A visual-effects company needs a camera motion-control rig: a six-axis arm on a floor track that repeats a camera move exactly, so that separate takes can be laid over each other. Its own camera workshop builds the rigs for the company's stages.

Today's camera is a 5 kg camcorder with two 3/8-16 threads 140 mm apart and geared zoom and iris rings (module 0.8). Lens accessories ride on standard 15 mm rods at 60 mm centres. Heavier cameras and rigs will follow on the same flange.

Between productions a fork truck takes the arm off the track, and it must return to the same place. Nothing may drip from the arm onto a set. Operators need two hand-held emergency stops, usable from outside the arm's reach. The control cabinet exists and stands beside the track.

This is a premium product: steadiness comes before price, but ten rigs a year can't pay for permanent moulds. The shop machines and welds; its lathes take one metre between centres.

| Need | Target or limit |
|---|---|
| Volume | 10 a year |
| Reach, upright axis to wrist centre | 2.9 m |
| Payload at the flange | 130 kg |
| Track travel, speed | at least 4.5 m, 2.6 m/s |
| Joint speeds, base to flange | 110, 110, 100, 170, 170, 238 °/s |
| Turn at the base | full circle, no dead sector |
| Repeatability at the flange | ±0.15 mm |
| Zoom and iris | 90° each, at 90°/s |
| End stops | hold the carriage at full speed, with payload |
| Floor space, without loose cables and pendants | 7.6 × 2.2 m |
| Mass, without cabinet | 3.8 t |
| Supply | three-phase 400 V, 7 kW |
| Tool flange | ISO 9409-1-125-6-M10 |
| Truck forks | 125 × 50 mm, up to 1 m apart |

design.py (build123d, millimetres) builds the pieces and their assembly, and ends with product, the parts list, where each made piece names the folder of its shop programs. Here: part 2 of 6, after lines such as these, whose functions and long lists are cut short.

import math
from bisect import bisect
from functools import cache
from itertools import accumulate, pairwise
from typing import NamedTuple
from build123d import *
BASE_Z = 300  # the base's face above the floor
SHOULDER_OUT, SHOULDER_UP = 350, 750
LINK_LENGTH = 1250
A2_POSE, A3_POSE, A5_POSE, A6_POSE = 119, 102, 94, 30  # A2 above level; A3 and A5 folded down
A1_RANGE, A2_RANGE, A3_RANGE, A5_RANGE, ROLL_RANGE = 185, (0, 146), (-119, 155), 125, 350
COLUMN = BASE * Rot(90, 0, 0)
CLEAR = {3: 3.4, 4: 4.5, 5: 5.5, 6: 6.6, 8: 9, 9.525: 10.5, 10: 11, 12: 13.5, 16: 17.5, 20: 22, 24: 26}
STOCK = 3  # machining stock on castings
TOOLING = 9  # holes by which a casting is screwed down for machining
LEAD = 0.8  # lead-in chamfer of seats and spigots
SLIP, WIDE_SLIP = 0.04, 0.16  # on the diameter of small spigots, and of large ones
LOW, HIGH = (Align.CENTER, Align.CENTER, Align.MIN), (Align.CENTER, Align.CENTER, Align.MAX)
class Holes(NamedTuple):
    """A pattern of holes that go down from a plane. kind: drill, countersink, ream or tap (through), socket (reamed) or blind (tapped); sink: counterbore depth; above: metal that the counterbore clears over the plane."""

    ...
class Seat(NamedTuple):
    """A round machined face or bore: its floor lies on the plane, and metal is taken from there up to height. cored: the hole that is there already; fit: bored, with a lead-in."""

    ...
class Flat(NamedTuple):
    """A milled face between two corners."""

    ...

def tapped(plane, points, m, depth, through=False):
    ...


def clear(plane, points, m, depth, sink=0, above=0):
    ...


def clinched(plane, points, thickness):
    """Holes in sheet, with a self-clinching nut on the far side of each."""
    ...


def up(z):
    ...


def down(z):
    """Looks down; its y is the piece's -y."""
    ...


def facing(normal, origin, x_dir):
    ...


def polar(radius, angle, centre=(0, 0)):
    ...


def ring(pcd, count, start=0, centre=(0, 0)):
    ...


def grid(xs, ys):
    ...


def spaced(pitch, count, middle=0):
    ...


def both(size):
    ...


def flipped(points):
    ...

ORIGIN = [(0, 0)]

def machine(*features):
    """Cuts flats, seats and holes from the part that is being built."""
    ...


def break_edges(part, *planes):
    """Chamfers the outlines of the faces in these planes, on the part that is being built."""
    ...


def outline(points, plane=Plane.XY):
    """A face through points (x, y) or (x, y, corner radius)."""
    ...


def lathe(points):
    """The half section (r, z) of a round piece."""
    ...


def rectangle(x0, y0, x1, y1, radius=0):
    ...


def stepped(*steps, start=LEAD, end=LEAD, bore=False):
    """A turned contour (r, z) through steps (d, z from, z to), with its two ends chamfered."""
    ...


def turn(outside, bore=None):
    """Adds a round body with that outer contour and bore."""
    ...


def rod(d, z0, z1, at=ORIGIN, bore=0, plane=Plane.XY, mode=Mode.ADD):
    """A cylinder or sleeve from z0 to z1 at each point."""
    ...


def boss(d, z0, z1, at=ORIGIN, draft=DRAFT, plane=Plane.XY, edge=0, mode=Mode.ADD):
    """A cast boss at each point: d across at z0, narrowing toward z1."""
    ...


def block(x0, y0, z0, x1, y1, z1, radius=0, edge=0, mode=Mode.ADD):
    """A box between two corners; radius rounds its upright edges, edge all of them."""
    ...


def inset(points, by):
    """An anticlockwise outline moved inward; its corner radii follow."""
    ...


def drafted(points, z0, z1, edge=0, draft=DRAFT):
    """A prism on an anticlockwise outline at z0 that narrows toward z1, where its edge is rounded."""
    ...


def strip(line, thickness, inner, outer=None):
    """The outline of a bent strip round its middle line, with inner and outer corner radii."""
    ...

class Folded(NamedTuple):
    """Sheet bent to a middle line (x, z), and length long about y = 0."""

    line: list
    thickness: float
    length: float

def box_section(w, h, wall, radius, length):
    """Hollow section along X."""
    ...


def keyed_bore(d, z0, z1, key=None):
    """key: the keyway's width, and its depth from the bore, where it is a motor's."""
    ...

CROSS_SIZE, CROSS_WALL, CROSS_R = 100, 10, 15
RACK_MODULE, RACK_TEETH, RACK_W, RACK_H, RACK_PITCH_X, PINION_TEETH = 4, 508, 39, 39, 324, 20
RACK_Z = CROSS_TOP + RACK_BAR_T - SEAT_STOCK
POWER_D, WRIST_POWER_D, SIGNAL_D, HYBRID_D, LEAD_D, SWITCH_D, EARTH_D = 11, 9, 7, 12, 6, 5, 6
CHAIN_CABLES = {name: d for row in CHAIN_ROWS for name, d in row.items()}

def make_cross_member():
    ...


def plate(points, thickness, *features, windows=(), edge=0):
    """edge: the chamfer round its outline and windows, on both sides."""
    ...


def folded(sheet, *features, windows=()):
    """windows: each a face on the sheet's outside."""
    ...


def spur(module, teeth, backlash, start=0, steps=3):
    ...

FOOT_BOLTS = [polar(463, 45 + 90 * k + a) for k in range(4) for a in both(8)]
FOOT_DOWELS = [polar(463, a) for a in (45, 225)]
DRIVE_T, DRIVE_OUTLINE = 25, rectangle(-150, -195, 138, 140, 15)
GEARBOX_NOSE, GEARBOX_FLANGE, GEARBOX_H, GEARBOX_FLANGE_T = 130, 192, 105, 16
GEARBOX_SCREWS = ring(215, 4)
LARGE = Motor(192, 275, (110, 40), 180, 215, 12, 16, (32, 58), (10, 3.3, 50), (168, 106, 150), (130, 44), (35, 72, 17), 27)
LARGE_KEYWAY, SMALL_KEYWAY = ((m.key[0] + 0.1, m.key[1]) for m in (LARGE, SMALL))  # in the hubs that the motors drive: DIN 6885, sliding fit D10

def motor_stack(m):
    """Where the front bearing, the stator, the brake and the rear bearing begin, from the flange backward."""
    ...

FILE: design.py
def make_motor_brake(m):
    z, (d, long) = motor_stack(m)[2], m.brake
    with BuildPart() as brake:
        rod(d, z - long, z - 8, bore=m.bearing[0] + 8)  # magnet body
        rod(d - 12, z - 8, z - 1, bore=m.bearing[0] + 6.2)  # armature and disc
    return brake.part


def make_motor_resolver(m):
    with BuildPart() as resolver:
        rod(m.cap[0] - 12, 6 - m.length - m.cap[1], -m.length - 2, bore=17)
    return resolver.part


# ---------------------------------------------------------------- cycloidal reducers: the output face lies on z = 0 and looks to +z
class Reducer(NamedTuple):
    body: float
    long: float
    flange: tuple  # across, from and to behind the output face
    case_screws: tuple  # circle, count, thread
    carrier: float
    out_screws: tuple
    through: bool  # the output's screws pass through the carrier from behind
    shaft: float
    ratio: int
    kg: float


A1_GEAR = Reducer(400, 150, (470, 95, 135), (435, 16, 16), 356, (320, 12, 16), True, 56, 201, 115)
A2_GEAR = Reducer(328, 140, (370, 85, 125), (349, 16, 12), 280, (230, 12, 16), True, 56, 231, 66)
A3_GEAR = Reducer(284, 125, (325, 78, 113), (305, 16, 12), 240, (190, 12, 16), False, 50, 185, 44)
A4_GEAR = Reducer(180, 97, (220, 9, 27), (200, 12, 8), 150, (110, 8, 10), False, 60, 119, 15)
A5_GEAR = Reducer(160, 65, (189, 53, 65), (175, 16, 6), 134, (112, 8, 8), True, 30, 119, 9.3)
A6_GEAR = Reducer(130, 65, (160, 13, 25), (145, 12, 6), 108, (84, 10, 8), False, 30, 89, 6.3)
CASE_BACK, PILOT = 5, 3  # the case stands back from the output face; the next link takes the carrier in a pilot
# Its main bearings are two rows of 76 taper rollers 11 x 20 at 30 degrees, on races ground in case and carrier: 590 kN static each, on a spread of 248.
A2_ROLLERS, A2_TILT = (24, 16), 20000  # the width and depth of a row; N m, at which a row bears 81 kN
A1_SPIGOT, RING_SEAT = (270, 40), (392, 35)
MOTOR_FLANGE_SCREWS, A2_REGISTER = ring(304, 8, 22.5), (290, 6)


def case_points(g, centre=(0, 0)):
    pcd, count, _ = g.case_screws
    return ring(pcd, count, 180 / count, centre)


def out_points(g, centre=(0, 0)):
    pcd, count, _ = g.out_screws
    return ring(pcd, count, 180 / count, centre)


def case_holes(g):
    """Screwed from behind where the flange is at the very back, else from the output's side."""
    _, z0, z1 = g.flange
    return clear(down(-z1) if z1 == g.long else up(-z0), case_points(g), g.case_screws[2], z1 - z0)


def carrier_holes(g):
    m = g.out_screws[2]
    return clear(down(-g.long), out_points(g), m, g.long, m + 1) if g.through else tapped(up(0), out_points(g), m, 2 * m)


def reducer_stack(g):
    """The seal's width, the main bearing's width and depth, and the two faces of the disc room."""
    wide, deep = A2_ROLLERS if g is A2_GEAR else (g.long * 0.15, (g.body - g.carrier) / 5)
    return g.long * 0.14, wide, deep, -g.long * 0.33, -g.long * 0.67


A2_CASE_THREADS = tapped(down(-A2_GEAR.long), MOTOR_FLANGE_SCREWS, 8, 14)
A5_CASE_THREADS = tapped(down(-A5_GEAR.long), [polar(A5_GEAR.case_screws[0] / 2, a) for a in both(45)], 5, A5_GEAR.long - A5_GEAR.flange[1], True)  # for the cover
A1_MOTOR_THREADS = tapped(up(A1_SPIGOT[1]), ring(LARGE.pcd, 4, 45), 12, 22)


def make_reducer_case(g):
    (seal, wide, deep, top, bottom), (flange, z0, z1), r, c = reducer_stack(g), g.flange, (g.body - WIDE_SLIP) / 2, g.carrier / 2
    back = [(c + 0.3, -g.long), *([(r - LEAD, -g.long), (r, LEAD - g.long), (r, -z1)] if z1 < g.long else [])]
    with BuildPart() as case:
        bore = [(c + 0.3, -CASE_BACK), (c + 0.3, -seal), (c + deep, -seal), (c + deep, -seal - wide), (c + deep / 2, -seal - wide), (c + deep / 2, seal + wide - g.long), (c + deep, seal + wide - g.long), (c + deep, seal - g.long), (c + 0.3, seal - g.long)]
        revolve(lathe([*back, (flange / 2, -z1), (flange / 2, -z0), (r, -z0), (r, -CASE_BACK - LEAD), (r - LEAD, -CASE_BACK), *bore]), Axis.Z)
        rod(deep, bottom, top, ring(g.carrier + deep * 1.1, 24))  # ring pins
        machine(case_holes(g))
        if g is A1_GEAR:
            rod(g.body + 2, -RING_SEAT[1], 0, bore=RING_SEAT[0], mode=Mode.SUBTRACT)
        if g is A2_GEAR:
            machine(A2_CASE_THREADS, Seat(down(A2_REGISTER[1] - g.long), ORIGIN, *A2_REGISTER, fit=True))
        if g is A5_GEAR:
            machine(A5_CASE_THREADS)
    return case.part


def make_reducer_bearings(g):
    seal, wide, deep, _, _ = reducer_stack(g)
    with BuildPart() as bearings:
        for z in (-seal, seal + wide - g.long):
            rod(g.carrier + 2 * deep, z - wide, z, bore=g.carrier - WIDE_SLIP + 0.06)
    return bearings.part


def make_reducer_carrier(g):
    seal, wide, deep, top, bottom = reducer_stack(g)
    with BuildPart() as carrier:
        turn(stepped((g.carrier - WIDE_SLIP, -g.long, 0)), stepped((g.shaft + 0.06, -g.long, 0), bore=True))
        rod(g.carrier + 1, bottom, top, mode=Mode.SUBTRACT)
        rod(g.out_screws[2] * 1.7, bottom, top, out_points(g))  # posts
        for z in (-seal - wide - 0.05, seal + wide - g.long + 1.55):  # shoulders for the main bearings
            rod(g.carrier + deep * 0.6, z - 1.5, z, bore=g.carrier - 4)
        if g is A1_GEAR:
            turn(stepped((A1_SPIGOT[0] - WIDE_SLIP, 0, A1_SPIGOT[1]), start=0), stepped((g.shaft + 2, 0, A1_SPIGOT[1] - 5), (LARGE.pilot, A1_SPIGOT[1] - 5, A1_SPIGOT[1]), start=0, bore=True))
            machine(A1_MOTOR_THREADS)
        machine(carrier_holes(g))
    return carrier.part


def make_reducer_discs(g):
    """The two cycloid discs, without their lobes."""
    _, _, _, top, bottom = reducer_stack(g)
    middle = (top + bottom) / 2
    with BuildPart() as discs:
        for z0, z1 in ((bottom, middle - 0.2), (middle + 0.2, top)):
            rod(g.carrier - 0.2, z0, z1, bore=g.shaft + 12.2)
        rod(g.out_screws[2] * 1.7 + 3, bottom, top, out_points(g), mode=Mode.SUBTRACT)
    return discs.part


def eccentrics(g):
    _, _, _, top, bottom = reducer_stack(g)
    rod(g.shaft + 9, bottom + 0.1, (top + bottom) / 2, [(1.5, 0)])
    rod(g.shaft + 9, (top + bottom) / 2, top - 0.1, [(-1.5, 0)])


def reducer_input(g, contour, motor_at=None, way=1):
    """The eccentric shaft; motor_at: where the flange of a large motor lies, whose shaft points that way into it."""
    with BuildPart() as shaft:
        turn(contour)
        eccentrics(g)
        if motor_at is not None:
            keyed_bore(LARGE.shaft[0], motor_at, motor_at + way * (LARGE.shaft[1] + 2), LARGE_KEYWAY)
    return shaft.part


def make_a1_input():
    return reducer_input(A1_GEAR, stepped((A1_GEAR.shaft, 2 - A1_GEAR.long, A1_SPIGOT[1] - 6)), A1_SPIGOT[1], -1)


def make_a2_input():
    face = -A2_GEAR.long - MOTOR_FLANGE_T
    return reducer_input(A2_GEAR, stepped((A2_GEAR.shaft, face + 5, -2)), face)


def make_a3_input():
    face = A3_MOTOR_Z - A3_FACE
    return reducer_input(A3_GEAR, stepped((A3_GEAR.shaft, face + 5, -2)), face)


# Planetary gearbox and pinion of the track; z = 0 lies on the drive plate.
GEARBOX_HOLES = clear(up(GEARBOX_FLANGE_T), GEARBOX_SCREWS, 12, GEARBOX_FLANGE_T)
GEARBOX_THREADS = tapped(up(GEARBOX_H), ring(LARGE.pcd, 4, 45), 12, 20, True)
GEARBOX_Z = BASE_Z + DRIVE_T
PINION_Z = RACK_Z + 1 - GEARBOX_Z


def make_gearbox_case():
    a = GEARBOX_FLANGE / 2
    with BuildPart() as case:
        extrude(outline([(*p, 24) for p in ring(2 * a * math.sqrt(2), 4)]), GEARBOX_FLANGE_T)
        turn(stepped((GEARBOX_NOSE - 20, PINION_Z + RACK_H + 8, -40), (GEARBOX_NOSE - WIDE_SLIP, -40, 0), (170, 0, GEARBOX_H - 20), end=0))
        block(-a, -a, GEARBOX_H - 20, a, a, GEARBOX_H, 24)
        room = stepped((50.06, PINION_Z, -8), (100, -8, 8), (140, 8, 38), (60.06, 38, 60), (70, 60, 70), (60.06, 70, GEARBOX_H - 5), (LARGE.pilot, GEARBOX_H - 5, GEARBOX_H), start=0, end=0)
        revolve(lathe([(0, PINION_Z), *room, (0, GEARBOX_H)]), Axis.Z, mode=Mode.SUBTRACT)
        machine(GEARBOX_HOLES, GEARBOX_THREADS)
    return case.part


def make_gearbox_input():
    with BuildPart() as shaft:
        turn(stepped((28, 12, 39), (60, 39, 60.1), (68, 60.1, 69.9), (60, 69.9, GEARBOX_H - 7)))
        keyed_bore(LARGE.shaft[0], GEARBOX_H - LARGE.shaft[1] - 2, GEARBOX_H, LARGE_KEYWAY)
    return shaft.part


def make_pinion():
    """The gearbox's output: planet carrier, planets without their teeth, shaft and pinion."""
    with BuildPart() as pinion:
        extrude(outline(spur(RACK_MODULE, PINION_TEETH, 0.12), up(PINION_Z)), RACK_H - 2)
        turn(stepped((50, PINION_Z + 2, -7.9), (98, -7.9, 10), start=0))
        rod(54, 10, 36, ring(83, 3))
    return pinion.part


# ---------------------------------------------------------------- base: z = 0 is its face. A casting is its skin less its core; machine() takes the stock off.
FOOT_HALF, FOOT_STRAIGHT, FOOT_PAD, DECK, BASE_WALL = 440, 275, 52, 112, 16
PEDESTAL_D, A1_Z, HOLLOW_R = 540, 330, 400
PEDESTAL_Z = A1_Z - A1_GEAR.flange[2]
SHELF_X, SHELF_HALF, SHELF_Z = -570, 165, 25
BAND_T, BAND_FOOT, BAND_TOP, BAND_Z = 3, 420, 384, 322
BAND_SEAT_H, BAND_SEAM, BAND_SCREWS = 26, 0.3, spaced(44, 4, 90)  # two half shells, which meet at +x and -x; their seam and screws in degrees
STOP_POST_R, STOP_POST_ANGLE, STOP_POST_Z = 280, 41.2, 272  # the stops of A1 to A3 close 3 degrees past each range
STOP_POSTS = [polar(STOP_POST_R, 180 + a) for a in both(STOP_POST_ANGLE)]
BUFFER_D, BUFFER_CORE, BUFFER_H, BUFFER_SOCKET = 70, 40, 48, 8  # a polyurethane tyre on a steel sleeve, whose socket takes the shear
BUFFER_HOLE = clear(up(BUFFER_H), ORIGIN, 16, BUFFER_H, 17)
DECK_HOLE, EARTH_AT = (-340, 0), (-505, 80)
EARTH_BAR, EARTH_BAR_SCREWS, EARTH_BAR_WAYS = (15, 92, 12), grid([0], both(37)), spaced(9, 6)
EARTH_SCREWS = [(EARTH_AT[0] + x, EARTH_AT[1] + y) for x, y in EARTH_BAR_SCREWS]
BASE_PORT = (-45, 45, SHELF_Z, 88)


def buffer_sockets(z, points):
    return Seat(up(z - BUFFER_SOCKET), points, BUFFER_CORE, BUFFER_SOCKET, fit=True)


def octagon(half, straight, radius):
    return [(*p, radius) for a, b in ((1, 1), (-1, 1), (-1, -1), (1, -1)) for p in ([(a * half, b * straight), (a * straight, b * half)] if a * b > 0 else [(a * straight, b * half), (a * half, b * straight)])]


BASE_FACE = Flat(down(0), (SHELF_X, -FOOT_HALF), (FOOT_HALF, FOOT_HALF), STOCK)
BASE_SEATS = [Seat(up(PEDESTAL_Z), ORIGIN, A1_GEAR.flange[0] + 4, STOCK + 1, A1_GEAR.body - 2 * STOCK), Seat(up(PEDESTAL_Z - 28), ORIGIN, A1_GEAR.body, 28, A1_GEAR.body - 2 * STOCK, fit=True), Seat(up(STOP_POST_Z), STOP_POSTS, 78, STOCK + 1), buffer_sockets(STOP_POST_Z, STOP_POSTS)]
BASE_SHELF = Flat(up(SHELF_Z), (SHELF_X, -SHELF_HALF), (-FOOT_HALF - 2, SHELF_HALF), STOCK + 1)
BASE_BOLTS = Holes(up(FOOT_PAD - 2), FOOT_BOLTS, CLEAR[24], FOOT_PAD - 2, sink_d=48, above=3)
BASE_DOWELS = Holes(up(FOOT_PAD), FOOT_DOWELS, 20, FOOT_PAD, "ream")
BOX_SCREWS = grid((-535, -475), both(120))
BASE_THREADS = [tapped(up(PEDESTAL_Z), case_points(A1_GEAR), 16, 28, True), tapped(up(STOP_POST_Z - BUFFER_SOCKET), STOP_POSTS, 16, 28), tapped(up(SHELF_Z), BOX_SCREWS + EARTH_SCREWS, 8, SHELF_Z, True)]
BAND_SLOPE = (BAND_FOOT - BAND_TOP) / (BAND_Z - DECK)


def band_planes(angles, depth=0):
    """Square to the band at its screws, depth under its outside."""
    normal = Vector(1, 0, BAND_SLOPE).normalized()
    at = Vector(BAND_FOOT - 13 * BAND_SLOPE, 0, DECK + 13) - normal * depth
    return [Plane(Rot(0, 0, a) * facing(normal, at, (0, 1, 0)).location) for a in angles]


BAND_HOLES = [clear(p, ORIGIN, 6, BAND_T + 0.5)._replace(above=0.5) for p in band_planes(BAND_SCREWS)]
BASE_BAND_THREADS = [tapped(p, ORIGIN, 6, 12) for p in band_planes([a + half for half in (0, 180) for a in BAND_SCREWS], BAND_T)]

# A circular cable chain carries the harness round A1, behind the band. Its lower run lies on the deck, and its upper run bears itself; the fold rolls half as far as A1 turns,
# so that 27 degrees of each run or more are left at the stops.
LOOP_R, LOOP_W, LOOP_H, LOOP_SIDE, LOOP_BAR, LOOP_BEND = 352, 52, 46, 4, 3, 75
LOOP_FIXED, LOOP_FOLD, LOOP_MOVING, LOOP_LINK, LOOP_EAR = 152, 5, 126, 7, 5  # four angles, and the thickness of its end brackets
LOOP_Z = DECK + LOOP_H / 2 + LOOP_BEND  # the middle of the fold
LOOP_START = Rot(0, 0, LOOP_FIXED) * Pos(LOOP_R, 0, DECK)
LOOP_END = Rot(0, 0, LOOP_MOVING - 4) * Plane.YZ.offset(LOOP_R - 2).location * Pos(0, LOOP_Z + LOOP_BEND + LOOP_H / 2 + 11)  # on the column's lug; its z points outward
LOOP_START_HOLES = clear(Plane(LOOP_START).offset(LOOP_EAR), grid([-42], both(10)), 6, LOOP_EAR)
LOOP_END_HOLES = clear(Plane(LOOP_END).offset(LOOP_EAR), grid(both(13), [0]), 6, LOOP_EAR)
DECK_THREADS = tapped(Plane(LOOP_START), LOOP_START_HOLES.points, 6, BASE_WALL, True)


@cache
def base_skin():
    band = BAND_FOOT - BAND_T * math.hypot(1, BAND_SLOPE) - 0.02
    with BuildPart() as skin:
        add(drafted(octagon(FOOT_HALF, FOOT_STRAIGHT, 70), -STOCK, FOOT_PAD, 5))
        add(drafted(octagon(FOOT_HALF - 2.5, 172, 110), FOOT_PAD - 10, DECK, 8))
        add(drafted(rectangle(SHELF_X, -SHELF_HALF, -FOOT_HALF + 30, SHELF_HALF, 25), -STOCK, SHELF_Z + STOCK))
        revolve(lathe([(band - 23, DECK - 1), (band + BAND_SLOPE, DECK - 1), (band - BAND_SEAT_H * BAND_SLOPE, DECK + BAND_SEAT_H), (band - 22, DECK + BAND_SEAT_H)]), Axis.Z)  # rim for the band
        boss(PEDESTAL_D - 46, DECK - 1, PEDESTAL_Z + STOCK, edge=4)
        boss(80, DECK - 1, STOP_POST_Z + STOCK, STOP_POSTS, 1.2)
        boss(40, DECK - 1, A1_NOTCH.plane.origin.Z, A1_NOTCH.points, 1.2)
    return skin.part


@cache
def base_core():
    y0, y1, z0, z1 = BASE_PORT
    with BuildPart() as core:
        revolve(lathe([(0, -STOCK), (HOLLOW_R, -STOCK), (HOLLOW_R - 3, DECK - BASE_WALL, 12), (230, DECK - BASE_WALL, 8), (228, PEDESTAL_Z - 28), (A1_GEAR.body / 2 - STOCK, PEDESTAL_Z - 28), (A1_GEAR.body / 2 - STOCK, PEDESTAL_Z + STOCK), (A1_GEAR.body / 2 - STOCK - 2, PEDESTAL_Z + 50), (0, PEDESTAL_Z + 50)]), Axis.Z)
        with PolarLocations(320, 8, 22.5), Locations((0, 0, 25)):  # ribs
            Box(190, 14, DECK, align=LOW, mode=Mode.SUBTRACT)
        boss(2 * HOLLOW_R, -STOCK, -45)
        boss(84, DECK - 30, DECK + 35, [DECK_HOLE])
        add(drafted(rectangle(-FOOT_HALF - 45, y0, -380, y1, 8), z0 + STOCK, z1))
    return core.part


def make_base():
    with BuildPart() as base:
        add(base_skin())
        add(base_core(), mode=Mode.SUBTRACT)
        machine(BASE_FACE, *BASE_SEATS, BASE_SHELF, BASE_BOLTS, BASE_DOWELS, *BASE_THREADS, *BASE_BAND_THREADS, DECK_THREADS, A1_NOTCH)
    return base.part


BAND_LINE = [(BAND_FOOT - BAND_T / 2 * math.hypot(1, BAND_SLOPE) - BAND_SLOPE * (z - DECK), z) for z in (BAND_Z, DECK + 1)]


def make_base_band():
    """The half on +y; it comes off sideways."""
    with BuildPart() as band:
        revolve(lathe(strip(BAND_LINE, BAND_T, 0)).rotate(Axis.Z, BAND_SEAM / 2), Axis.Z, 180 - BAND_SEAM)
        machine(*BAND_HOLES)
    return band.part


def make_loop_run(side):
    """The lower (-1) or upper (1) run, from the middle of the fold to its bracket. The chain is drawn in these two parts, each with its links in one."""
    z, sweep = LOOP_Z + side * LOOP_BEND, (LOOP_FIXED if side < 0 else LOOP_MOVING) - LOOP_FOLD
    with BuildPart() as run:
        with BuildSketch(Plane(Rot(0, 0, LOOP_FOLD) * Plane.XZ.location)) as link:
            with Locations((LOOP_R, z)):
                Rectangle(LOOP_W, LOOP_H)
                Rectangle(LOOP_W - 2 * LOOP_SIDE, LOOP_H - 2 * LOOP_BAR, mode=Mode.SUBTRACT)
        revolve(axis=Axis.Z, revolution_arc=sweep)
        revolve(link.sketch, Axis((0, 0, LOOP_Z), (*polar(side, LOOP_FOLD), 0)), 89.8)
        with Locations(*[Rot(0, 0, LOOP_FOLD + a) * Pos(LOOP_R, 0, z) for a in range(LOOP_LINK, sweep - LOOP_LINK - 2, LOOP_LINK)]):
            Box(LOOP_W - 2 * LOOP_SIDE - 2, 20, LOOP_H + 2, mode=Mode.SUBTRACT)  # between its crossbars
        if side < 0:
            extrude(outline(rectangle(-56, -18, 3 - LOOP_W / 2, 18, 3), Plane(LOOP_START)), LOOP_EAR)
        else:
            extrude(outline(rectangle(-22, -13, 22, 8, 2), Plane(LOOP_END)), LOOP_EAR)
        machine(LOOP_START_HOLES if side < 0 else LOOP_END_HOLES)
    return run.part


RING_T, RING_D, RING_EAR, RING_EAR_HALF, RING_SWING = 20, 436, 300, 7.5, 26.5  # the ear's half width and the swing in degrees
RING_Z = A1_Z - RING_SEAT[1]
RING_BORE = RING_SEAT[0] + 0.3


def make_trailing_ring():
    with BuildPart() as trailing:
        rod(RING_D, 0, RING_T)
        extrude(outline([(0, 0), *((*polar(RING_EAR, 180 + a), 5) for a in both(RING_EAR_HALF))]), RING_T)
        rod(RING_BORE, 0, RING_T, mode=Mode.SUBTRACT)
    return trailing.part


BUFFER_OUTSIDE = stepped((BUFFER_CORE - SLIP, 0, BUFFER_H))
BUFFER_BORE = stepped((BUFFER_HOLE.d, 0, BUFFER_H - BUFFER_HOLE.sink), (BUFFER_HOLE.sink_d, BUFFER_H - BUFFER_HOLE.sink, BUFFER_H), start=0, bore=True)


def make_buffer_sleeve():
    with BuildPart() as sleeve:
        turn(BUFFER_OUTSIDE, BUFFER_BORE)
    return sleeve.part


def make_buffer_tyre():
    with BuildPart() as tyre:
        rod(BUFFER_D, BUFFER_SOCKET, BUFFER_H, bore=BUFFER_CORE)
    return tyre.part


# Slit rubber bushes that guard and grip the harness: the hole, the bore, the length.
CABLE_BUSHES = {"Deck bush": (83, 54, 18), "Riser bush": (68, 54, 18), "Hose bush": (71, 38, 15), "Clamp bush": (46, 38, 44), "Converter bush": (40, 33, 9)}


def make_cable_bush(hole, bore, long):
    """It goes down into its hole from z = 0, where its flange lies."""
    with BuildPart() as bush:
        turn(stepped((hole + 0.6, -long, 0), (hole + 9, 0, 3), start=1.5), stepped((bore, -long, 3), bore=True))
    return bush.part


def make_hole_plug():
    with BuildPart() as plug:
        turn(stepped((TOOLING + 0.4, -8, 0), end=0))
    return plug.part


EARTH_LUG_T, EARTH_LUG_MOUTH = 2, (20.75, 0, 3.4)
EARTH_LUG_HOLE = clear(up(EARTH_LUG_T), ORIGIN, 8, EARTH_LUG_T)


def make_earth_lug():
    x, _, z = EARTH_LUG_MOUTH
    with BuildPart() as lug:
        rod(12.5, 0, EARTH_LUG_T)
        block(0, -3, 0, x - 8, 3, EARTH_LUG_T)
        rod(2 * z, x - 9, x, [(0, z)], bore=4.8, plane=Plane.YZ)
        rod(8.4, 0, EARTH_LUG_T, mode=Mode.SUBTRACT)
    return lug.part


EARTH_BAR_HOLES = clear(up(EARTH_BAR[2]), EARTH_BAR_SCREWS, 8, EARTH_BAR[2])


def make_earth_bar():
    """Its clamping screws are left out."""
    w, l, h = EARTH_BAR
    with BuildPart() as bar:
        Box(w, l, h, align=LOW)
        rod(6, -w, w, grid(EARTH_BAR_WAYS, [h / 2]), plane=Plane.YZ, mode=Mode.SUBTRACT)
        machine(EARTH_BAR_HOLES)
    return bar.part


# Connector box: body and lid are both folded about y; the body is turned a quarter, and its back is welded in.
BOX_T, BOX_X, BOX_DEEP, BOX_HALF, BOX_H, BOX_LIP = 3, -505, 110, 160, 180, 28
BOX = Folded([(BOX_LIP - BOX_HALF, BOX_H), (-BOX_HALF, BOX_H), (-BOX_HALF, BOX_T / 2), (BOX_HALF, BOX_T / 2), (BOX_HALF, BOX_H), (BOX_HALF - BOX_LIP, BOX_H)], BOX_T, BOX_DEEP)
BOX_FLOOR_HOLES = clear(up(BOX_T), [(y, BOX_X - x) for x, y in BOX_SCREWS], 8, BOX_T)
BOX_EARTH_HOLES = clear(up(BOX_T), [(y, BOX_X - x) for x, y in EARTH_SCREWS], 8, BOX_T)
BOX_LIP_SCREWS = grid(both(35), both(BOX_HALF - 17))
BOX_NUTS = clinched(up(BOX_H + BOX_T / 2), [(y, x) for x, y in BOX_LIP_SCREWS], BOX_T)
LID_Z, LID_X = BOX_H + BOX_T, BOX_DEEP / 2 + 5
SEAL_W, SEAL_T = 9, 5  # foam between the lid's front and the body's open end, squeezed to 3.5
BOX_LID = Folded([(-LID_X, 1), (-LID_X, LID_Z), (LID_X, LID_Z), (LID_X, LID_Z - BOX_LIP)], BOX_T, 2 * BOX_HALF + SEAL_W)
LID_TOP, LID_FRONT = up(LID_Z + BOX_T / 2), facing((-1, 0, 0), (-LID_X - BOX_T / 2, 0, 0), (0, -1, 0))
PLUGS = [(-75, 132), (-75, 55)]  # resolvers, camera
MOTOR_PLUG_AT, MOTOR_PLUG_PORT, MOTOR_PLUG_SCREWS = (62, 100), (120, 82), grid(both(74), both(35))  # heavy-duty housing, size 48 B
MOTOR_PLUG_GLANDS, GLAND_D, GLAND_Z, GLAND_Y = spaced(40, 3), 36, 85, -68  # M32
HARNESS_NOTCH = rectangle(-40, -10, 40, 62, 10)  # in the back, where it faces the base's port
PLUG_SCREWS = grid(both(24), both(24))
PLUG_HOLE, BASE_PLUG_MOUTH = 44, (0, -50, 46)
RDC_X, RDC_W, RDC_L, RDC_H, RDC_WALL, RDC_LID_T = 12, 124, 214, 44, 5, 3
RDC_SCREWS, RDC_PORT = grid([0], both(60)), 40
LID_EARTH_HOLE = clear(Plane(LID_TOP.location * Pos(-30, -120)), ORIGIN, 8, BOX_T)
BOX_LID_HOLES = [clear(LID_TOP, BOX_LIP_SCREWS, 5, BOX_T), Holes(LID_TOP, [(RDC_X, 0)], RDC_PORT, BOX_T), Holes(LID_FRONT, PLUGS, PLUG_HOLE, BOX_T), LID_EARTH_HOLE]

BOX_LID_NUTS = [clinched(LID_TOP, [(RDC_X + x, y) for x, y in RDC_SCREWS], BOX_T), clinched(LID_FRONT, [(a + x, b + y) for a, b in PLUGS for x, y in PLUG_SCREWS] + [(MOTOR_PLUG_AT[0] + x, MOTOR_PLUG_AT[1] + y) for x, y in MOTOR_PLUG_SCREWS], BOX_T)]
PLUG_HOLES, MOTOR_PLUG_HOLES = clear(up(4), PLUG_SCREWS, 5, 4), clear(up(5), MOTOR_PLUG_SCREWS, 5, 5)
BOARD_W, BOARD_L, BOARD_T, BOARD_Z = 96, 170, 1.6, 16
BOARD_SCREWS, BOARD_PORT, BOARD_PORT_R = grid(both(42), both(78)), (16, 44), 3
BOARD_SOCKETS, BOARD_INLET = grid(both(14), spaced(25, 3)), (0, -31)
RDC_LID_SCREWS = grid(both(RDC_W / 2 - 7), both(RDC_L / 2 - 7))
RDC_ROOM = [(a * x, b * y, r) for a, b in ((1, 1), (-1, 1), (-1, -1), (1, -1)) for x, y, r in [(RDC_W / 2 - RDC_WALL, RDC_L / 2 - 27, 9), (RDC_W / 2 - 22, RDC_L / 2 - RDC_WALL, 9)][:: a * b]]
RDC_HOLES = [clear(up(RDC_WALL), RDC_SCREWS, 5, RDC_WALL), tapped(up(BOARD_Z), BOARD_SCREWS, 3, 8), tapped(up(RDC_H), RDC_LID_SCREWS, 5, 12)]
RDC_FLOOR_PORT = Seat(up(0), ORIGIN, RDC_PORT, RDC_WALL)
RDC_WELL = rectangle(-32, -92, 32, 92, 9)
RDC_LID_HOLES = clear(up(RDC_LID_T), RDC_LID_SCREWS, 5, RDC_LID_T)
RDC_OUTLINE = rectangle(-RDC_W / 2, -RDC_L / 2, RDC_W / 2, RDC_L / 2, 7)
BOARD_HOLES = Holes(up(BOARD_T), BOARD_SCREWS, 3.2, BOARD_T)


def make_connector_box():
    return folded(BOX, BOX_FLOOR_HOLES, BOX_EARTH_HOLES, BOX_NUTS)


def make_box_back():
    """It fills the body's end, and rises between the lips to the lid."""
    inside, lip = BOX_HALF - BOX_T / 2, BOX_HALF - BOX_LIP - 0.5
    half = [(inside, BOX_T, BOX_T + 1), (inside, BOX_H - BOX_T / 2, BOX_T + 1), (lip, BOX_H - BOX_T / 2), (lip, BOX_H + BOX_T / 2)]
    return plate(half + [(-x, *rest) for x, *rest in half[::-1]], BOX_T, windows=[HARNESS_NOTCH])


def lid_window():
    (x, y), (w, h) = MOTOR_PLUG_AT, MOTOR_PLUG_PORT
    return outline(rectangle(x - w / 2, y - h / 2, x + w / 2, y + h / 2, 4), LID_FRONT)


def make_connector_lid():
    return folded(BOX_LID, *BOX_LID_HOLES, *BOX_LID_NUTS, windows=[lid_window()])


def make_box_seal():
    """Its sticky side lies on x = 0."""
    with BuildPart() as seal:
        block(0, -SEAL_W / 2, 1, SEAL_T, SEAL_W / 2, BOX_H - 2)
    return seal.part


def make_motor_plug():
    """A bulkhead housing with its mated hood, whose glands point down."""
    w, h = MOTOR_PLUG_PORT
    with BuildPart() as plug:
        block(2 - w / 2, 2 - h / 2, -25, w / 2 - 2, h / 2 - 2, 0, 4)
        block(-82.5, -45, 0, 82.5, 45, 5, 6)
        block(-66, -45, 5, 66, 45, 40, 8)
        add(drafted(rectangle(-64, -43, 64, 43, 8), 40, 130, 10))
        rod(GLAND_D, 40, -GLAND_Y, grid(MOTOR_PLUG_GLANDS, [GLAND_Z]), plane=Plane.XZ)
        block(-50, 45, 22, 50, 55, 62, edge=3)  # locking lever
        machine(MOTOR_PLUG_HOLES)
    return plug.part


def make_round_plug():
    """A socket with its mated plug."""
    with BuildPart() as plug:
        block(-31, -31, 0, 31, 31, 4, 5)
        turn(stepped((43, -25, 0), (46, 0, 14), (54, 14, 32), (42, 32, 48), end=6))
        machine(PLUG_HOLES)
    return plug.part


def make_base_plug():
    """A socket with its mated right-angle plug, whose cord grip points to -y."""
    _, y, z = BASE_PLUG_MOUTH
    with BuildPart() as plug:
        block(-31, -31, 0, 31, 31, 4, 5)
        turn(stepped((43, -25, 0), (46, 0, 14), (54, 14, 30), (42, 30, z + 20), end=6))
        rod(28, 0, -y, [(0, z)], plane=Plane.XZ)
        machine(PLUG_HOLES)
    return plug.part


def make_converter_box():
    with BuildPart() as box:
        extrude(outline(RDC_OUTLINE), RDC_H)
        extrude(outline(RDC_ROOM, up(BOARD_Z)), RDC_H, mode=Mode.SUBTRACT)
        extrude(outline(RDC_WELL, up(RDC_WALL)), RDC_H, mode=Mode.SUBTRACT)
        machine(RDC_FLOOR_PORT, *RDC_HOLES)
    return box.part


def make_converter_lid():
    return plate(RDC_OUTLINE, RDC_LID_T, RDC_LID_HOLES)


def make_converter_board():
    w, l = BOARD_PORT
    return plate(rectangle(-BOARD_W / 2, -BOARD_L / 2, BOARD_W / 2, BOARD_L / 2), BOARD_T, BOARD_HOLES, windows=[rectangle(-w / 2, -l / 2, w / 2, l / 2, BOARD_PORT_R)])


# The feed box hangs on the outer face of the end member, clear of the carriage
FEED_W, FEED_L, FEED_H, FEED_WALL, FEED_FLOOR, FEED_POST, FEED_EAR = 330, 230, 175, 5, -30, 22, (36, 6)
FEED_TOP, FEED_GLAND_L = FEED_FLOOR + FEED_H, 24
FEED_OUTLINE = rectangle(-FEED_W / 2, -FEED_L, FEED_W / 2, 0, 8)
FEED_FRONT = facing((0, -1, 0), (0, -FEED_L, FEED_FLOOR + FEED_H / 2), (1, 0, 0))
FEED_PLUG_AT, FEED_SOCKETS = (55, 0), grid([-100], both(-38))  # motors and earth; signals, camera
FEED_GLAND_BORES = (*CHAIN_CABLES.values(), EARTH_D)  # the last is for the frame's earth
FEED_GLANDS = [(x, (117, 77)[k % 2]) for k, x in enumerate(spaced(17, len(FEED_GLAND_BORES), -15))]  # in its back, over the tray's floor
PENDANT_GLAND, PENDANT_GLAND_BORE = (-FEED_L / 2, 40), 6  # in each side
FEED_EAR_HOLES = clear(facing((0, -1, 0), (0, -FEED_EAR[1], 0), (1, 0, 0)), grid(both((FEED_W + FEED_EAR[0]) / 2), both(15)), 8, FEED_EAR[1])
END_MEMBER_THREADS = tapped(facing((0, -1, 0), (0, -CROSS_SIZE / 2, 0), (1, 0, 0)), FEED_EAR_HOLES.points, 8, CROSS_WALL, True)
FEED_COVER_HOLES = clear(up(FEED_WALL), grid(both(FEED_W / 2 - 12), (12 - FEED_L, -12)), 6, FEED_WALL)
FEED_THREADS = [
    tapped(up(FEED_TOP), FEED_COVER_HOLES.points, 6, 14),
    tapped(FEED_FRONT, [(a + x, b + y) for a, b in FEED_SOCKETS for x, y in PLUG_SCREWS] + [(FEED_PLUG_AT[0] + x, FEED_PLUG_AT[1] + y) for x, y in MOTOR_PLUG_SCREWS], 5, FEED_WALL, True),
]


def make_end_member():
    with BuildPart() as member:
        add(make_cross_member())
        machine(END_MEMBER_THREADS)
    return member.part


def make_feed_box():
    """Its glands are drawn in one with it."""
    half, (x, y), (w, h) = FEED_W / 2, FEED_PLUG_AT, MOTOR_PLUG_PORT
    with BuildPart() as box:
        extrude(outline(FEED_OUTLINE, up(FEED_FLOOR)), FEED_H)
        block(-half - FEED_EAR[0], -FEED_EAR[1], FEED_FLOOR, half + FEED_EAR[0], 0, -FEED_FLOOR)
        rod(PENDANT_GLAND_BORE + 14, *both(half + FEED_GLAND_L), [PENDANT_GLAND], plane=Plane.YZ)
        for across, along in ((FEED_WALL, FEED_POST), (FEED_POST, FEED_WALL)):  # leaves a post in each corner
            block(across - half, along - FEED_L, FEED_FLOOR + FEED_WALL, half - across, -along, FEED_TOP, 3, mode=Mode.SUBTRACT)
        for gland, bore in zip(FEED_GLANDS, FEED_GLAND_BORES):
            rod(bore + 14, -FEED_GLAND_L, 0, [gland], plane=Plane.XZ)
            rod(bore, -FEED_GLAND_L, FEED_WALL, [gland], plane=Plane.XZ, mode=Mode.SUBTRACT)
        rod(PENDANT_GLAND_BORE, *both(half + FEED_GLAND_L), [PENDANT_GLAND], plane=Plane.YZ, mode=Mode.SUBTRACT)
        extrude(outline(rectangle(x - w / 2, y - h / 2, x + w / 2, y + h / 2, 4), FEED_FRONT), -FEED_WALL, mode=Mode.SUBTRACT)
        machine(Holes(FEED_FRONT, FEED_SOCKETS, PLUG_HOLE, FEED_WALL), FEED_EAR_HOLES, *FEED_THREADS)
    return box.part


def make_feed_cover():
    """Its gasket is left out."""
    return plate(FEED_OUTLINE, FEED_WALL, FEED_COVER_HOLES)


# ---------------------------------------------------------------- column: y is the height over the base's face, and A1 lies on x = z = 0
A2_AT = (SHOULDER_OUT, SHOULDER_UP)
DISC_R, DISC_RIM, DISC_CROWN, COLUMN_WALL, HUB_R = 420, 392, 406, 14, 188
COLUMN_NEAR, COLUMN_FAR, BARREL_R, RECESS_R, WELL_R = 142, -260, 208, 170, 192
COLUMN_SIDE = [(-345, 360), (345, 360), (358, 537, 30), (560, 612, 200), (552, 900, 200), (235, 1065, 190), (-345, 632, 70)]
COLUMN_DRAFTS, COLUMN_GATE = (1.2, 3.5), (333, 357)
A2_FACE = 190
A2_SEAT_Z, A2_WALL_Z = A2_FACE - A2_GEAR.flange[2], 22
MOTOR_WELL = (-195, -118, 128, 118)
LUG_D, A2_LUGS = 50, [(265, 0, 16), (228, -113, -18.1)]  # radius, angle on the upper arm, and degrees on to its buffer's middle at the end of the range
A2_BUFFERS = [polar(r, end + a + gap, A2_AT) for (r, a, gap), end in zip(A2_LUGS, A2_RANGE[::-1])]
PAD_Z, FAR_PAD_Z = 150, -268
CRADLE_SCREWS, CRADLE_DOWELS = grid((-185, -80, 25), (500, 590)), grid((-185, 25), [545])
POCKET_AT, POCKET_POINTS = (-4, 548), grid(spaced(140, 3), [-42])  # one pocket serves either side, on its two rear holes
POCKET_SCREWS = [(POCKET_AT[0] + x, POCKET_AT[1] + y) for x, y in POCKET_POINTS[:2]]
PAD_T = PAD_Z - COLUMN_NEAR + COLUMN_WALL
CRADLE_PAD, POCKET_PAD = (-225, 465, 62, 615), (-180, 470, 30, 590)
HOSE_PORT, RISER_AT, A2_PLUGS = (150, 470), (-276, -199), 225
BOOM_AT, BOOM_PAD, BOOM_D, BOOM_WALL, BOOM_L, BOOM_T = (70, 720), 45, 50, 3, 900, 6
BOOM_FOOT_OUTLINE, BOOM_TIP_OUTLINE = (rectangle(-half, -half, half, half, 10) for half in (BOOM_PAD, 35))
BOOM_PORT, BOOM_FOOT_HOLES, BOOM_TIP_THREADS = Holes(up(BOOM_T), ORIGIN, PLUG_HOLE, BOOM_T), clear(up(BOOM_T), grid(both(32), both(32)), 8, BOOM_T), tapped(up(BOOM_T), PLUG_SCREWS, 5, BOOM_T, True)
A1_LUG = (221, 242, 11, RING_Z + 2)  # from and to this radius, half its width in degrees, its lower end
AS_HEIGHT = facing((0, 1, 0), (0, 0, 0), (1, 0, 0))  # (x, -z) across, heights along its normal
COLUMN_FOOT = facing((0, -1, 0), (0, A1_Z, 0), (1, 0, 0))
COLUMN_FOOT_CUTS = [Seat(COLUMN_FOOT, ORIGIN, 2 * HUB_R + 8, STOCK + 1, A1_SPIGOT[0] - 2 * STOCK), Seat(COLUMN_FOOT.offset(-A1_SPIGOT[1]), ORIGIN, A1_SPIGOT[0], A1_SPIGOT[1], A1_SPIGOT[0] - 2 * STOCK, fit=True), tapped(COLUMN_FOOT, out_points(A1_GEAR), 16, 30)]
COLUMN_NEAR_CUTS = [
    Seat(up(A2_SEAT_Z), [A2_AT], A2_GEAR.flange[0] + 4, STOCK + 1, A2_GEAR.body - 2 * STOCK),
    Seat(up(A2_WALL_Z), [A2_AT], A2_GEAR.body, A2_SEAT_Z - A2_WALL_Z, A2_GEAR.body - 2 * STOCK, fit=True),
    Seat(up(PAD_Z), A2_BUFFERS, 72, STOCK + 1),
    buffer_sockets(PAD_Z, A2_BUFFERS),
    Flat(up(PAD_Z), CRADLE_PAD[:2], CRADLE_PAD[2:], STOCK + 1),
    tapped(up(A2_SEAT_Z), case_points(A2_GEAR, A2_AT), 12, 24),
    tapped(up(PAD_Z), CRADLE_SCREWS, 16, PAD_T, True),
    tapped(up(PAD_Z - BUFFER_SOCKET), A2_BUFFERS, 16, PAD_Z - BUFFER_SOCKET - MOTOR_WELL[3], True),
    Holes(up(PAD_Z), CRADLE_DOWELS, 20, PAD_T, "ream"),
]
FAR_PAD, FAR_PAD_T = down(FAR_PAD_Z), COLUMN_FAR - FAR_PAD_Z + COLUMN_WALL
COLUMN_FAR_CUTS = [
    Flat(FAR_PAD, (POCKET_PAD[0], -POCKET_PAD[3]), (POCKET_PAD[2], -POCKET_PAD[1]), STOCK + 1),
    Seat(FAR_PAD, flipped([BOOM_AT]), 2.8 * BOOM_PAD, STOCK + 1),
    Holes(FAR_PAD, flipped([BOOM_AT]), PLUG_HOLE, FAR_PAD_T),
    tapped(FAR_PAD, flipped(POCKET_SCREWS), 16, FAR_PAD_T, True),
    tapped(FAR_PAD, flipped([(BOOM_AT[0] + x, BOOM_AT[1] + y) for x, y in BOOM_FOOT_HOLES.points]), 8, FAR_PAD_T, True),
]
DISC_SLOPE = (DISC_CROWN - DISC_RIM) / DISC_R
COLUMN_EARTH = tapped(facing((-DISC_SLOPE, 1, 0), (-165, DISC_CROWN - 165 * DISC_SLOPE, 0), (0, 0, -1)), ORIGIN, 8, 16)  # in the motor's well
LOOP_LUG = Plane(AS_HEIGHT.location * LOOP_END)
LOOP_LUG_THREADS = tapped(LOOP_LUG, LOOP_END_HOLES.points, 6, 13)


def about_height(points):
    return Solid.revolve(outline(points), 360, Axis.Y)


def disc(inside=0):
    return about_height([(0, A1_Z + 10), (DISC_R - 25 - inside, A1_Z - 1), (DISC_R - inside, A1_Z, 6), (DISC_R - inside, DISC_RIM - inside, 42 - inside), (0, DISC_CROWN - inside)])


def a1_lug(top):
    r0, r1, half, low = A1_LUG
    return Solid.revolve(outline(rectangle(r0, low, r1, top)), 2 * half, Axis.Y).rotate(Axis.Y, -half)


def loop_lug():
    """It hangs under the disc, and pulls the A1 chain."""
    return Solid.extrude(outline(rectangle(-24, -8, 24, DISC_RIM - A1_Z + 8, 4), LOOP_LUG), LOOP_LUG.z_dir * -20)


def crowned_boss(plane, d, deep):
    """A cast boss on the parting, whose end has a crown for draft."""
    add(Solid.revolve(lathe([(0, -deep), (d / 2 + 3, -deep), (d / 2, -0.4, 3), (0, 0)]), 360, Axis.Z).moved(plane.location))


@cache
def column_skin():
    with BuildPart() as skin:
        add(disc())
        rod(2 * HUB_R + 4, A1_Z - STOCK, A1_Z + 15, plane=AS_HEIGHT)
        add([a1_lug(A1_Z + 15), loop_lug()])
        add([drafted(COLUMN_SIDE, 0, z, 16, draft) for z, draft in zip((COLUMN_NEAR, COLUMN_FAR), COLUMN_DRAFTS)])
        add(drafted(rectangle(*CRADLE_PAD, 22), COLUMN_NEAR - 12, PAD_Z + STOCK))
        add(drafted(rectangle(*POCKET_PAD, 22), COLUMN_FAR + 12, FAR_PAD_Z - STOCK))
        add(drafted(BOOM_FOOT_OUTLINE, COLUMN_FAR + 12, FAR_PAD_Z - STOCK).moved(Pos(*BOOM_AT)))
        boss(68, COLUMN_NEAR - 12, PAD_Z + STOCK, A2_BUFFERS)
        add([drafted(rectangle(-DISC_R, COLUMN_GATE[0], 12 - DISC_R, COLUMN_GATE[1]), 0, z) for z in both(29)])  # where the gate is ground off
    return skin.part


@cache
def column_core():
    x0, z0, x1, z1 = MOTOR_WELL
    with BuildPart() as room:
        add([drafted(inset(COLUMN_SIDE, COLUMN_WALL), 0, z, 8, draft) for z, draft in zip((COLUMN_NEAR - COLUMN_WALL, COLUMN_FAR + COLUMN_WALL), COLUMN_DRAFTS)])
        add(disc(), mode=Mode.SUBTRACT)
        rod(2 * BARREL_R, -10, 200, [A2_AT], mode=Mode.SUBTRACT)
        rod(2 * (RECESS_R + COLUMN_WALL), -300, 0, [A2_AT], mode=Mode.SUBTRACT)
        rod(44, MOTOR_WELL[3], COLUMN_NEAR, A2_BUFFERS, mode=Mode.SUBTRACT)
        block(SHOULDER_OUT - 20, 530, -300, 600, 935, 200, mode=Mode.SUBTRACT)
    with BuildPart() as under:
        add(about_height([(HUB_R, A1_Z - STOCK), (HUB_R + 2, DISC_RIM - 8, 10), (DISC_R - COLUMN_WALL - 2, DISC_RIM - COLUMN_WALL, 28), (DISC_R - COLUMN_WALL, A1_Z - STOCK), (DISC_R - COLUMN_WALL, 285), (0, 270), (0, A1_Z - STOCK)]))
        for a in range(0, 360, 45):  # ribs
            add(Solid.make_box(250, 70, 12).moved(Rot(0, a, 0) * Pos(HUB_R - 10, A1_Z + 6, -6)), mode=Mode.SUBTRACT)
        add([a1_lug(DISC_RIM), loop_lug()], mode=Mode.SUBTRACT)
    with BuildPart() as core:
        add([room.part, under.part])
        rod(A1_SPIGOT[0] - 2 * STOCK, 300, A1_Z + A1_SPIGOT[1], plane=AS_HEIGHT)
        rod(A1_SPIGOT[0] + 4, A1_Z + A1_SPIGOT[1], 430, plane=AS_HEIGHT)
        rod(CABLE_BUSHES["Riser bush"][0], 360, 430, [(RISER_AT[0], -RISER_AT[1])], plane=AS_HEIGHT)
        for z in (z0, z1):  # the motor's well opens through the sloping back
            add(drafted([(x0, 640), (x1, 640), (x1, 1040, 20), (x0, 800, 20)], 0, z, 16))
        x, y = A2_AT
        wall = [(RECESS_R - 3, A2_WALL_Z, 3), (A2_GEAR.body / 2 - STOCK, A2_WALL_Z), (A2_GEAR.body / 2 - STOCK, A2_SEAT_Z + STOCK), (WELL_R, A2_SEAT_Z + STOCK, 3)]
        add(Solid.revolve(lathe([(0, COLUMN_FAR - 40), (RECESS_R - 1, COLUMN_FAR - 40), (RECESS_R, COLUMN_FAR), *wall, (WELL_R, COLUMN_NEAR), (WELL_R - 1, COLUMN_NEAR + 40), (0, COLUMN_NEAR + 40)]), 360, Axis.Z).moved(Pos(x, y)))
        boss(72, COLUMN_NEAR - 30, COLUMN_NEAR + 30, [HOSE_PORT])
        with Locations(Pos(x, y) * Rot(0, 0, A2_PLUGS)):
            block(RECESS_R - 30, -50, -238, RECESS_R + 40, 50, -180, edge=12)
    return core.part


def make_column():
    with BuildPart() as column:
        add(column_skin())
        add(column_core(), mode=Mode.SUBTRACT)
        machine(*COLUMN_FOOT_CUTS, *COLUMN_NEAR_CUTS, *COLUMN_FAR_CUTS, COLUMN_EARTH, LOOP_LUG_THREADS, A1_GAUGE_THREAD, A2_NOTCH)
    return column.part


def make_boom_foot():
    return plate(BOOM_FOOT_OUTLINE, BOOM_T, BOOM_PORT, BOOM_FOOT_HOLES)


def make_boom_tube():
    with BuildPart() as tube:
        rod(BOOM_D, 0, BOOM_L, bore=BOOM_D - 2 * BOOM_WALL)
    return tube.part


def make_boom_tip():
    return plate(BOOM_TIP_OUTLINE, BOOM_T, BOOM_PORT, BOOM_TIP_THREADS)


MOTOR_FLANGE_D, MOTOR_FLANGE_T = 324, 25
MOTOR_FLANGE_SPIGOT = (A2_REGISTER[0] - SLIP, A2_REGISTER[1] - 1)  # centres it on the reducer's case
MOTOR_FLANGE_RELIEF = Seat(down(2), ORIGIN, A2_GEAR.carrier + 3, 2 + MOTOR_FLANGE_SPIGOT[1], LARGE.pilot)  # clears the turning carrier
MOTOR_FLANGE_CUTS = [Seat(up(0), ORIGIN, LARGE.pilot, MOTOR_FLANGE_T, fit=True), clear(up(MOTOR_FLANGE_T), MOTOR_FLANGE_SCREWS, 8, MOTOR_FLANGE_T), tapped(up(MOTOR_FLANGE_T), ring(LARGE.pcd, 4, 45), 12, MOTOR_FLANGE_T - 2, True)]


def make_shoulder_motor_flange():
    d, high = MOTOR_FLANGE_SPIGOT
    with BuildPart() as flange:
        Cylinder(MOTOR_FLANGE_D / 2, MOTOR_FLANGE_T, align=LOW)
        rod(d, -high, 0)
        machine(MOTOR_FLANGE_RELIEF, *MOTOR_FLANGE_CUTS)
    return flange.part


# Counterbalance, its cradle, and the fork pockets, in the column's frame.
PIVOT, CRANK, PIN_D, PIN_HEAD = (-212, 650), (-32, 76), 40, (62, 6)
PIN_SCREW_D = 52
PIN_HOLES = clear(up(PIN_HEAD[1]), ring(PIN_SCREW_D, 2, 90), 5, PIN_HEAD[1])
CHEEK_T, CRADLE_GAP = 25, 300
BALANCER_Z = 290  # as near the column as its cheek allows: 170 from the middle of A2's main bearings
CHEEK_Z = (PAD_Z, PAD_Z + CHEEK_T + CRADLE_GAP)
CHEEK_OUTLINE = [(-332, 410, 10), (62, 410, 10), (62, 622, 20), (-100, 622, 30), (-258, 772, 32)]
CHEEK_HOLES = [clear(up(CHEEK_T), CRADLE_SCREWS, 16, CHEEK_T), tapped(up(CHEEK_T), POCKET_SCREWS, 16, CHEEK_T, True), Holes(up(CHEEK_T), CRADLE_DOWELS, 20, CHEEK_T, "ream"), tapped(up(CHEEK_T), ring(PIN_SCREW_D, 2, 90, PIVOT), 5, 12)]
CHEEK_BORE = Seat(up(0), [PIVOT], PIN_D, CHEEK_T, PIN_D - 4, fit=True)
CRADLE_FLOOR, CRADLE_FLOOR_T = rectangle(-275, 0, 50, CRADLE_GAP), 40
POCKET_SIZE, POCKET_WALL, POCKET_R, POCKET_L = 150, 6, 12, 380
POCKET_ENDS = [facing((side, 0, 0), (side * POCKET_L / 2, 0, 0), (0, 1, 0)) for side in (1, -1)]
POCKET_HOLES = [clear(up(POCKET_WALL - POCKET_SIZE / 2), POCKET_POINTS, 16, POCKET_WALL), Holes(up(POCKET_SIZE / 2), POCKET_POINTS, 25, POCKET_WALL)]
CRANK_AT = (Pos(*A2_AT) * Rot(0, 0, A2_POSE) * Pos(*CRANK)).position
BALANCER_SPAN = math.dist(PIVOT, (CRANK_AT.X, CRANK_AT.Y))
BALANCER = COLUMN * Pos(*PIVOT, BALANCER_Z) * Rot(0, 0, math.degrees(math.atan2(CRANK_AT.Y - PIVOT[1], CRANK_AT.X - PIVOT[0])))
CYLINDER_D, CYLINDER_ENDS, BOTTLE_D, BOTTLE_Y, ROD_D, EYE = 216, (-238, 342), 108, (-108, 104), 50, (84, 50)
PIVOT_PIN_L = CHEEK_Z[1] + CHEEK_T - PAD_Z


def make_cradle_cheek():
    return plate(CHEEK_OUTLINE, CHEEK_T, *CHEEK_HOLES, CHEEK_BORE)


def make_cradle_floor():
    return plate(CRADLE_FLOOR, CRADLE_FLOOR_T)


def make_fork_pocket():
    with BuildPart() as pocket:
        box_section(POCKET_SIZE, POCKET_SIZE, POCKET_WALL, POCKET_R, POCKET_L)
        break_edges(pocket, *POCKET_ENDS)
        machine(*POCKET_HOLES)
    return pocket.part


def pin_contour(length, stock=0):
    """Its head's underside lies on z = 0; stock: a side, for grinding."""
    return stepped((PIN_D - SLIP + 2 * stock, -length, 0), (PIN_HEAD[0], 0, PIN_HEAD[1]), start=1.5 + stock)


def balancer_pin(length):
    with BuildPart() as pin:
        turn(pin_contour(length))
        machine(PIN_HOLES)
    return pin.part


def make_pivot_pin():
    return balancer_pin(PIVOT_PIN_L)


def make_balancer_cylinder():
    x0, x1 = CYLINDER_ENDS
    with BuildPart() as cylinder:
        rod(CYLINDER_D, x0, x1 - 14, plane=Plane.YZ)
        rod(CYLINDER_D + 8, x1 - 30, x1, plane=Plane.YZ)
        rod(110, x1, x1 + 22, plane=Plane.YZ)
        for y in BOTTLE_Y:  # gas bottles, their filling valves and straps
            add(Solid.revolve(lathe([(0, x0), (BOTTLE_D / 2, x0, 10), (BOTTLE_D / 2, x1 - 4, 14), (0, x1 - 4)]), 360, Axis.Z).moved(Plane.YZ.location * Pos(y, 0)))
            rod(26, x0 - 12, x0, [(y, 0)], plane=Plane.YZ)
            for x in (-58, x1 - 62):
                rod(BOTTLE_D + 7, x, x + 24, [(y, 0)], plane=Plane.YZ)
        block(-56, BOTTLE_Y[1] + 50, -20, -36, BOTTLE_Y[1] + 72, 20, 4)
        rod(84, CHEEK_Z[0] + CHEEK_T + 0.5 - BALANCER_Z, CHEEK_Z[1] - 0.5 - BALANCER_Z)
        rod(PIN_D + WIDE_SLIP, -CRADLE_GAP, CRADLE_GAP, mode=Mode.SUBTRACT)
        rod(130, 60, x1 - 40, plane=Plane.YZ, mode=Mode.SUBTRACT)
        rod(ROD_D + 0.1, x1 - 40, x1 + 22, plane=Plane.YZ, mode=Mode.SUBTRACT)
    return cylinder.part


def make_balancer_rod():
    """Its eye lies on the origin."""
    with BuildPart() as piston:
        rod(EYE[0], -EYE[1] / 2, EYE[1] / 2)
        rod(ROD_D - 12, -70, -30, plane=Plane.YZ)
        rod(ROD_D, -340, -60, plane=Plane.YZ)
        rod(129.9, -380, -330, plane=Plane.YZ)
        rod(PIN_D + WIDE_SLIP, -EYE[1], EYE[1], mode=Mode.SUBTRACT)
    return piston.part


# ---------------------------------------------------------------- upper arm: A2 lies on the origin, and +y is its back
LINK_PART, LINK_WALL, LINK_HUB_R, HUB_TOP, TINE_Z, TINE_TOP = 290, 13, 198, 238, 412, 468
A3_FACE, CUP_FLOOR, CUP_RIM, CUP_R, CUP_WALL = 175, 203, 342, 152, 22
LINK_ROWS = [(x, y0, y1, z0, z1, n, LINK_PART) for x, y0, y1, z0, z1, n in (
    (-115, -140, 138, 197, 466, 7), (-30, -222, 142, 197, 466, 7), (60, -256, 134, 197, 466, 6), (150, -256, 116, 197, 460, 5), (240, -248, 92, 197, 448, 4.5), (320, -240, 72, 196, 428, 4.5), (410, -228, 64, 194, 402, 5),
    (520, -212, 66, 190, 394, 5.5), (720, -182, 80, 184, 390, 5.5), (900, -154, 92, 182, 386, 5.5), (1010, -136, 102, 182, 380, 5), (1100, -128, 116, 182, 356, 4.5), (1200, -128, 132, 182, 336, 4))]
MOUTH = [(-245, -300, 40), (35, -300, 40), (75, -150, 60), (235, -40, 60), (300, 60, 60), (300, 245, 40), (-245, 245, 40)]
ROOT_WALLS, MOUTH_R = (30, 30, 30, 22), 30  # where the mouth opens the section, the walls are thicker and the corners round
ROOT_ROWS = [(x, y0 + t, y1 - t, z0 + t, z1 - t, n, mid) for (x, y0, y1, z0, z1, n, mid), t in zip(LINK_ROWS[3:], [wall - LINK_WALL for wall in ROOT_WALLS])]
PIN_SEAT_Z = BALANCER_Z - EYE[1] / 2 - 4  # a boss on the hub carries the crank pin close to the rod's eye
GAUGE_WELL_D = 46  # takes a socket spanner for the A2 cartridge
SCOOP = [(-230, -330), (15, -330), (62, -185, 160), (32, -70, 160), (-50, 12, 60), (-112, 92, 42), (-45, 150), (-45, 220), (-230, 220)]
LINK_PAD, LINK_PAD_Z, LINK_RIB, LINK_RIB_Z = (1012, -70, 1068, 62), 390, (156, -200, 200, -82), 474
LOAD_BOSSES, EDGE_BOSSES = [(482, -48), (628, -34)], [(502, -180), (648, -166)]
A3_AT, LINK_GATE = (LINK_LENGTH, 0), LINK_LENGTH + CUP_R + 2
A3_STOP_R, A3_LUG, A3_STOP_GAP = 222, 157, 18.6
A2_LUG_Z, A3_LUG_Z = PAD_Z + 10, 130  # the tips of the stop lugs
LINK_LUGS = [polar(r, a) for r, a, _ in A2_LUGS]
LINK_INNER_CUTS = [
    Seat(down(A2_FACE - PILOT), ORIGIN, 312, STOCK + 1, 74),
    Seat(down(A2_FACE), ORIGIN, A2_GEAR.carrier, PILOT, 74, fit=True),
    Seat(down(A3_FACE - PILOT), [A3_AT], 276, STOCK + 1, 54),
    Seat(down(A3_FACE), [A3_AT], A3_GEAR.carrier, PILOT, 54, fit=True),
    tapped(down(A2_FACE), out_points(A2_GEAR), 16, 32),
]
PIN_BOSS_Z, CRANK_PIN_END = TINE_TOP - PIN_HEAD[1], A2_FACE + 6
LINK_PIN_CUTS = [Seat(up(TINE_TOP), [CRANK], 104, STOCK + 1), Seat(up(PIN_BOSS_Z), [CRANK], PIN_HEAD[0] + 8, PIN_HEAD[1]), Seat(up(TINE_Z), [CRANK], PIN_D, PIN_BOSS_Z - TINE_Z, fit=True)]
LINK_HUB_BORE = Seat(down(PIN_SEAT_Z), flipped([CRANK]), PIN_D, PIN_SEAT_Z - A2_FACE, fit=True)
LINK_CUP_HOLES = clear(up(CUP_FLOOR - 2), out_points(A3_GEAR, A3_AT), 16, CUP_FLOOR - 2 - A3_FACE, above=3)
LINK_EARTH = tapped(facing((0, 0, 1), (LINK_LENGTH, -55, CUP_FLOOR), (-1, 0, 0)), ORIGIN, 8, 16)
LOAD_Z = 397
LINK_LOAD_THREADS = tapped(up(LOAD_Z), LOAD_BOSSES + EDGE_BOSSES, 16, 12)
LINK_TOOLING = [Holes(up(LOAD_Z), LOAD_BOSSES, TOOLING, 56), Holes(down(A3_FACE), flipped(LOAD_BOSSES), TOOLING, 40)]
LINK_PIN_THREADS = tapped(up(PIN_BOSS_Z), ring(PIN_SCREW_D, 2, 90, CRANK), 5, 12)
CRANK_PIN_L = PIN_BOSS_Z - CRANK_PIN_END
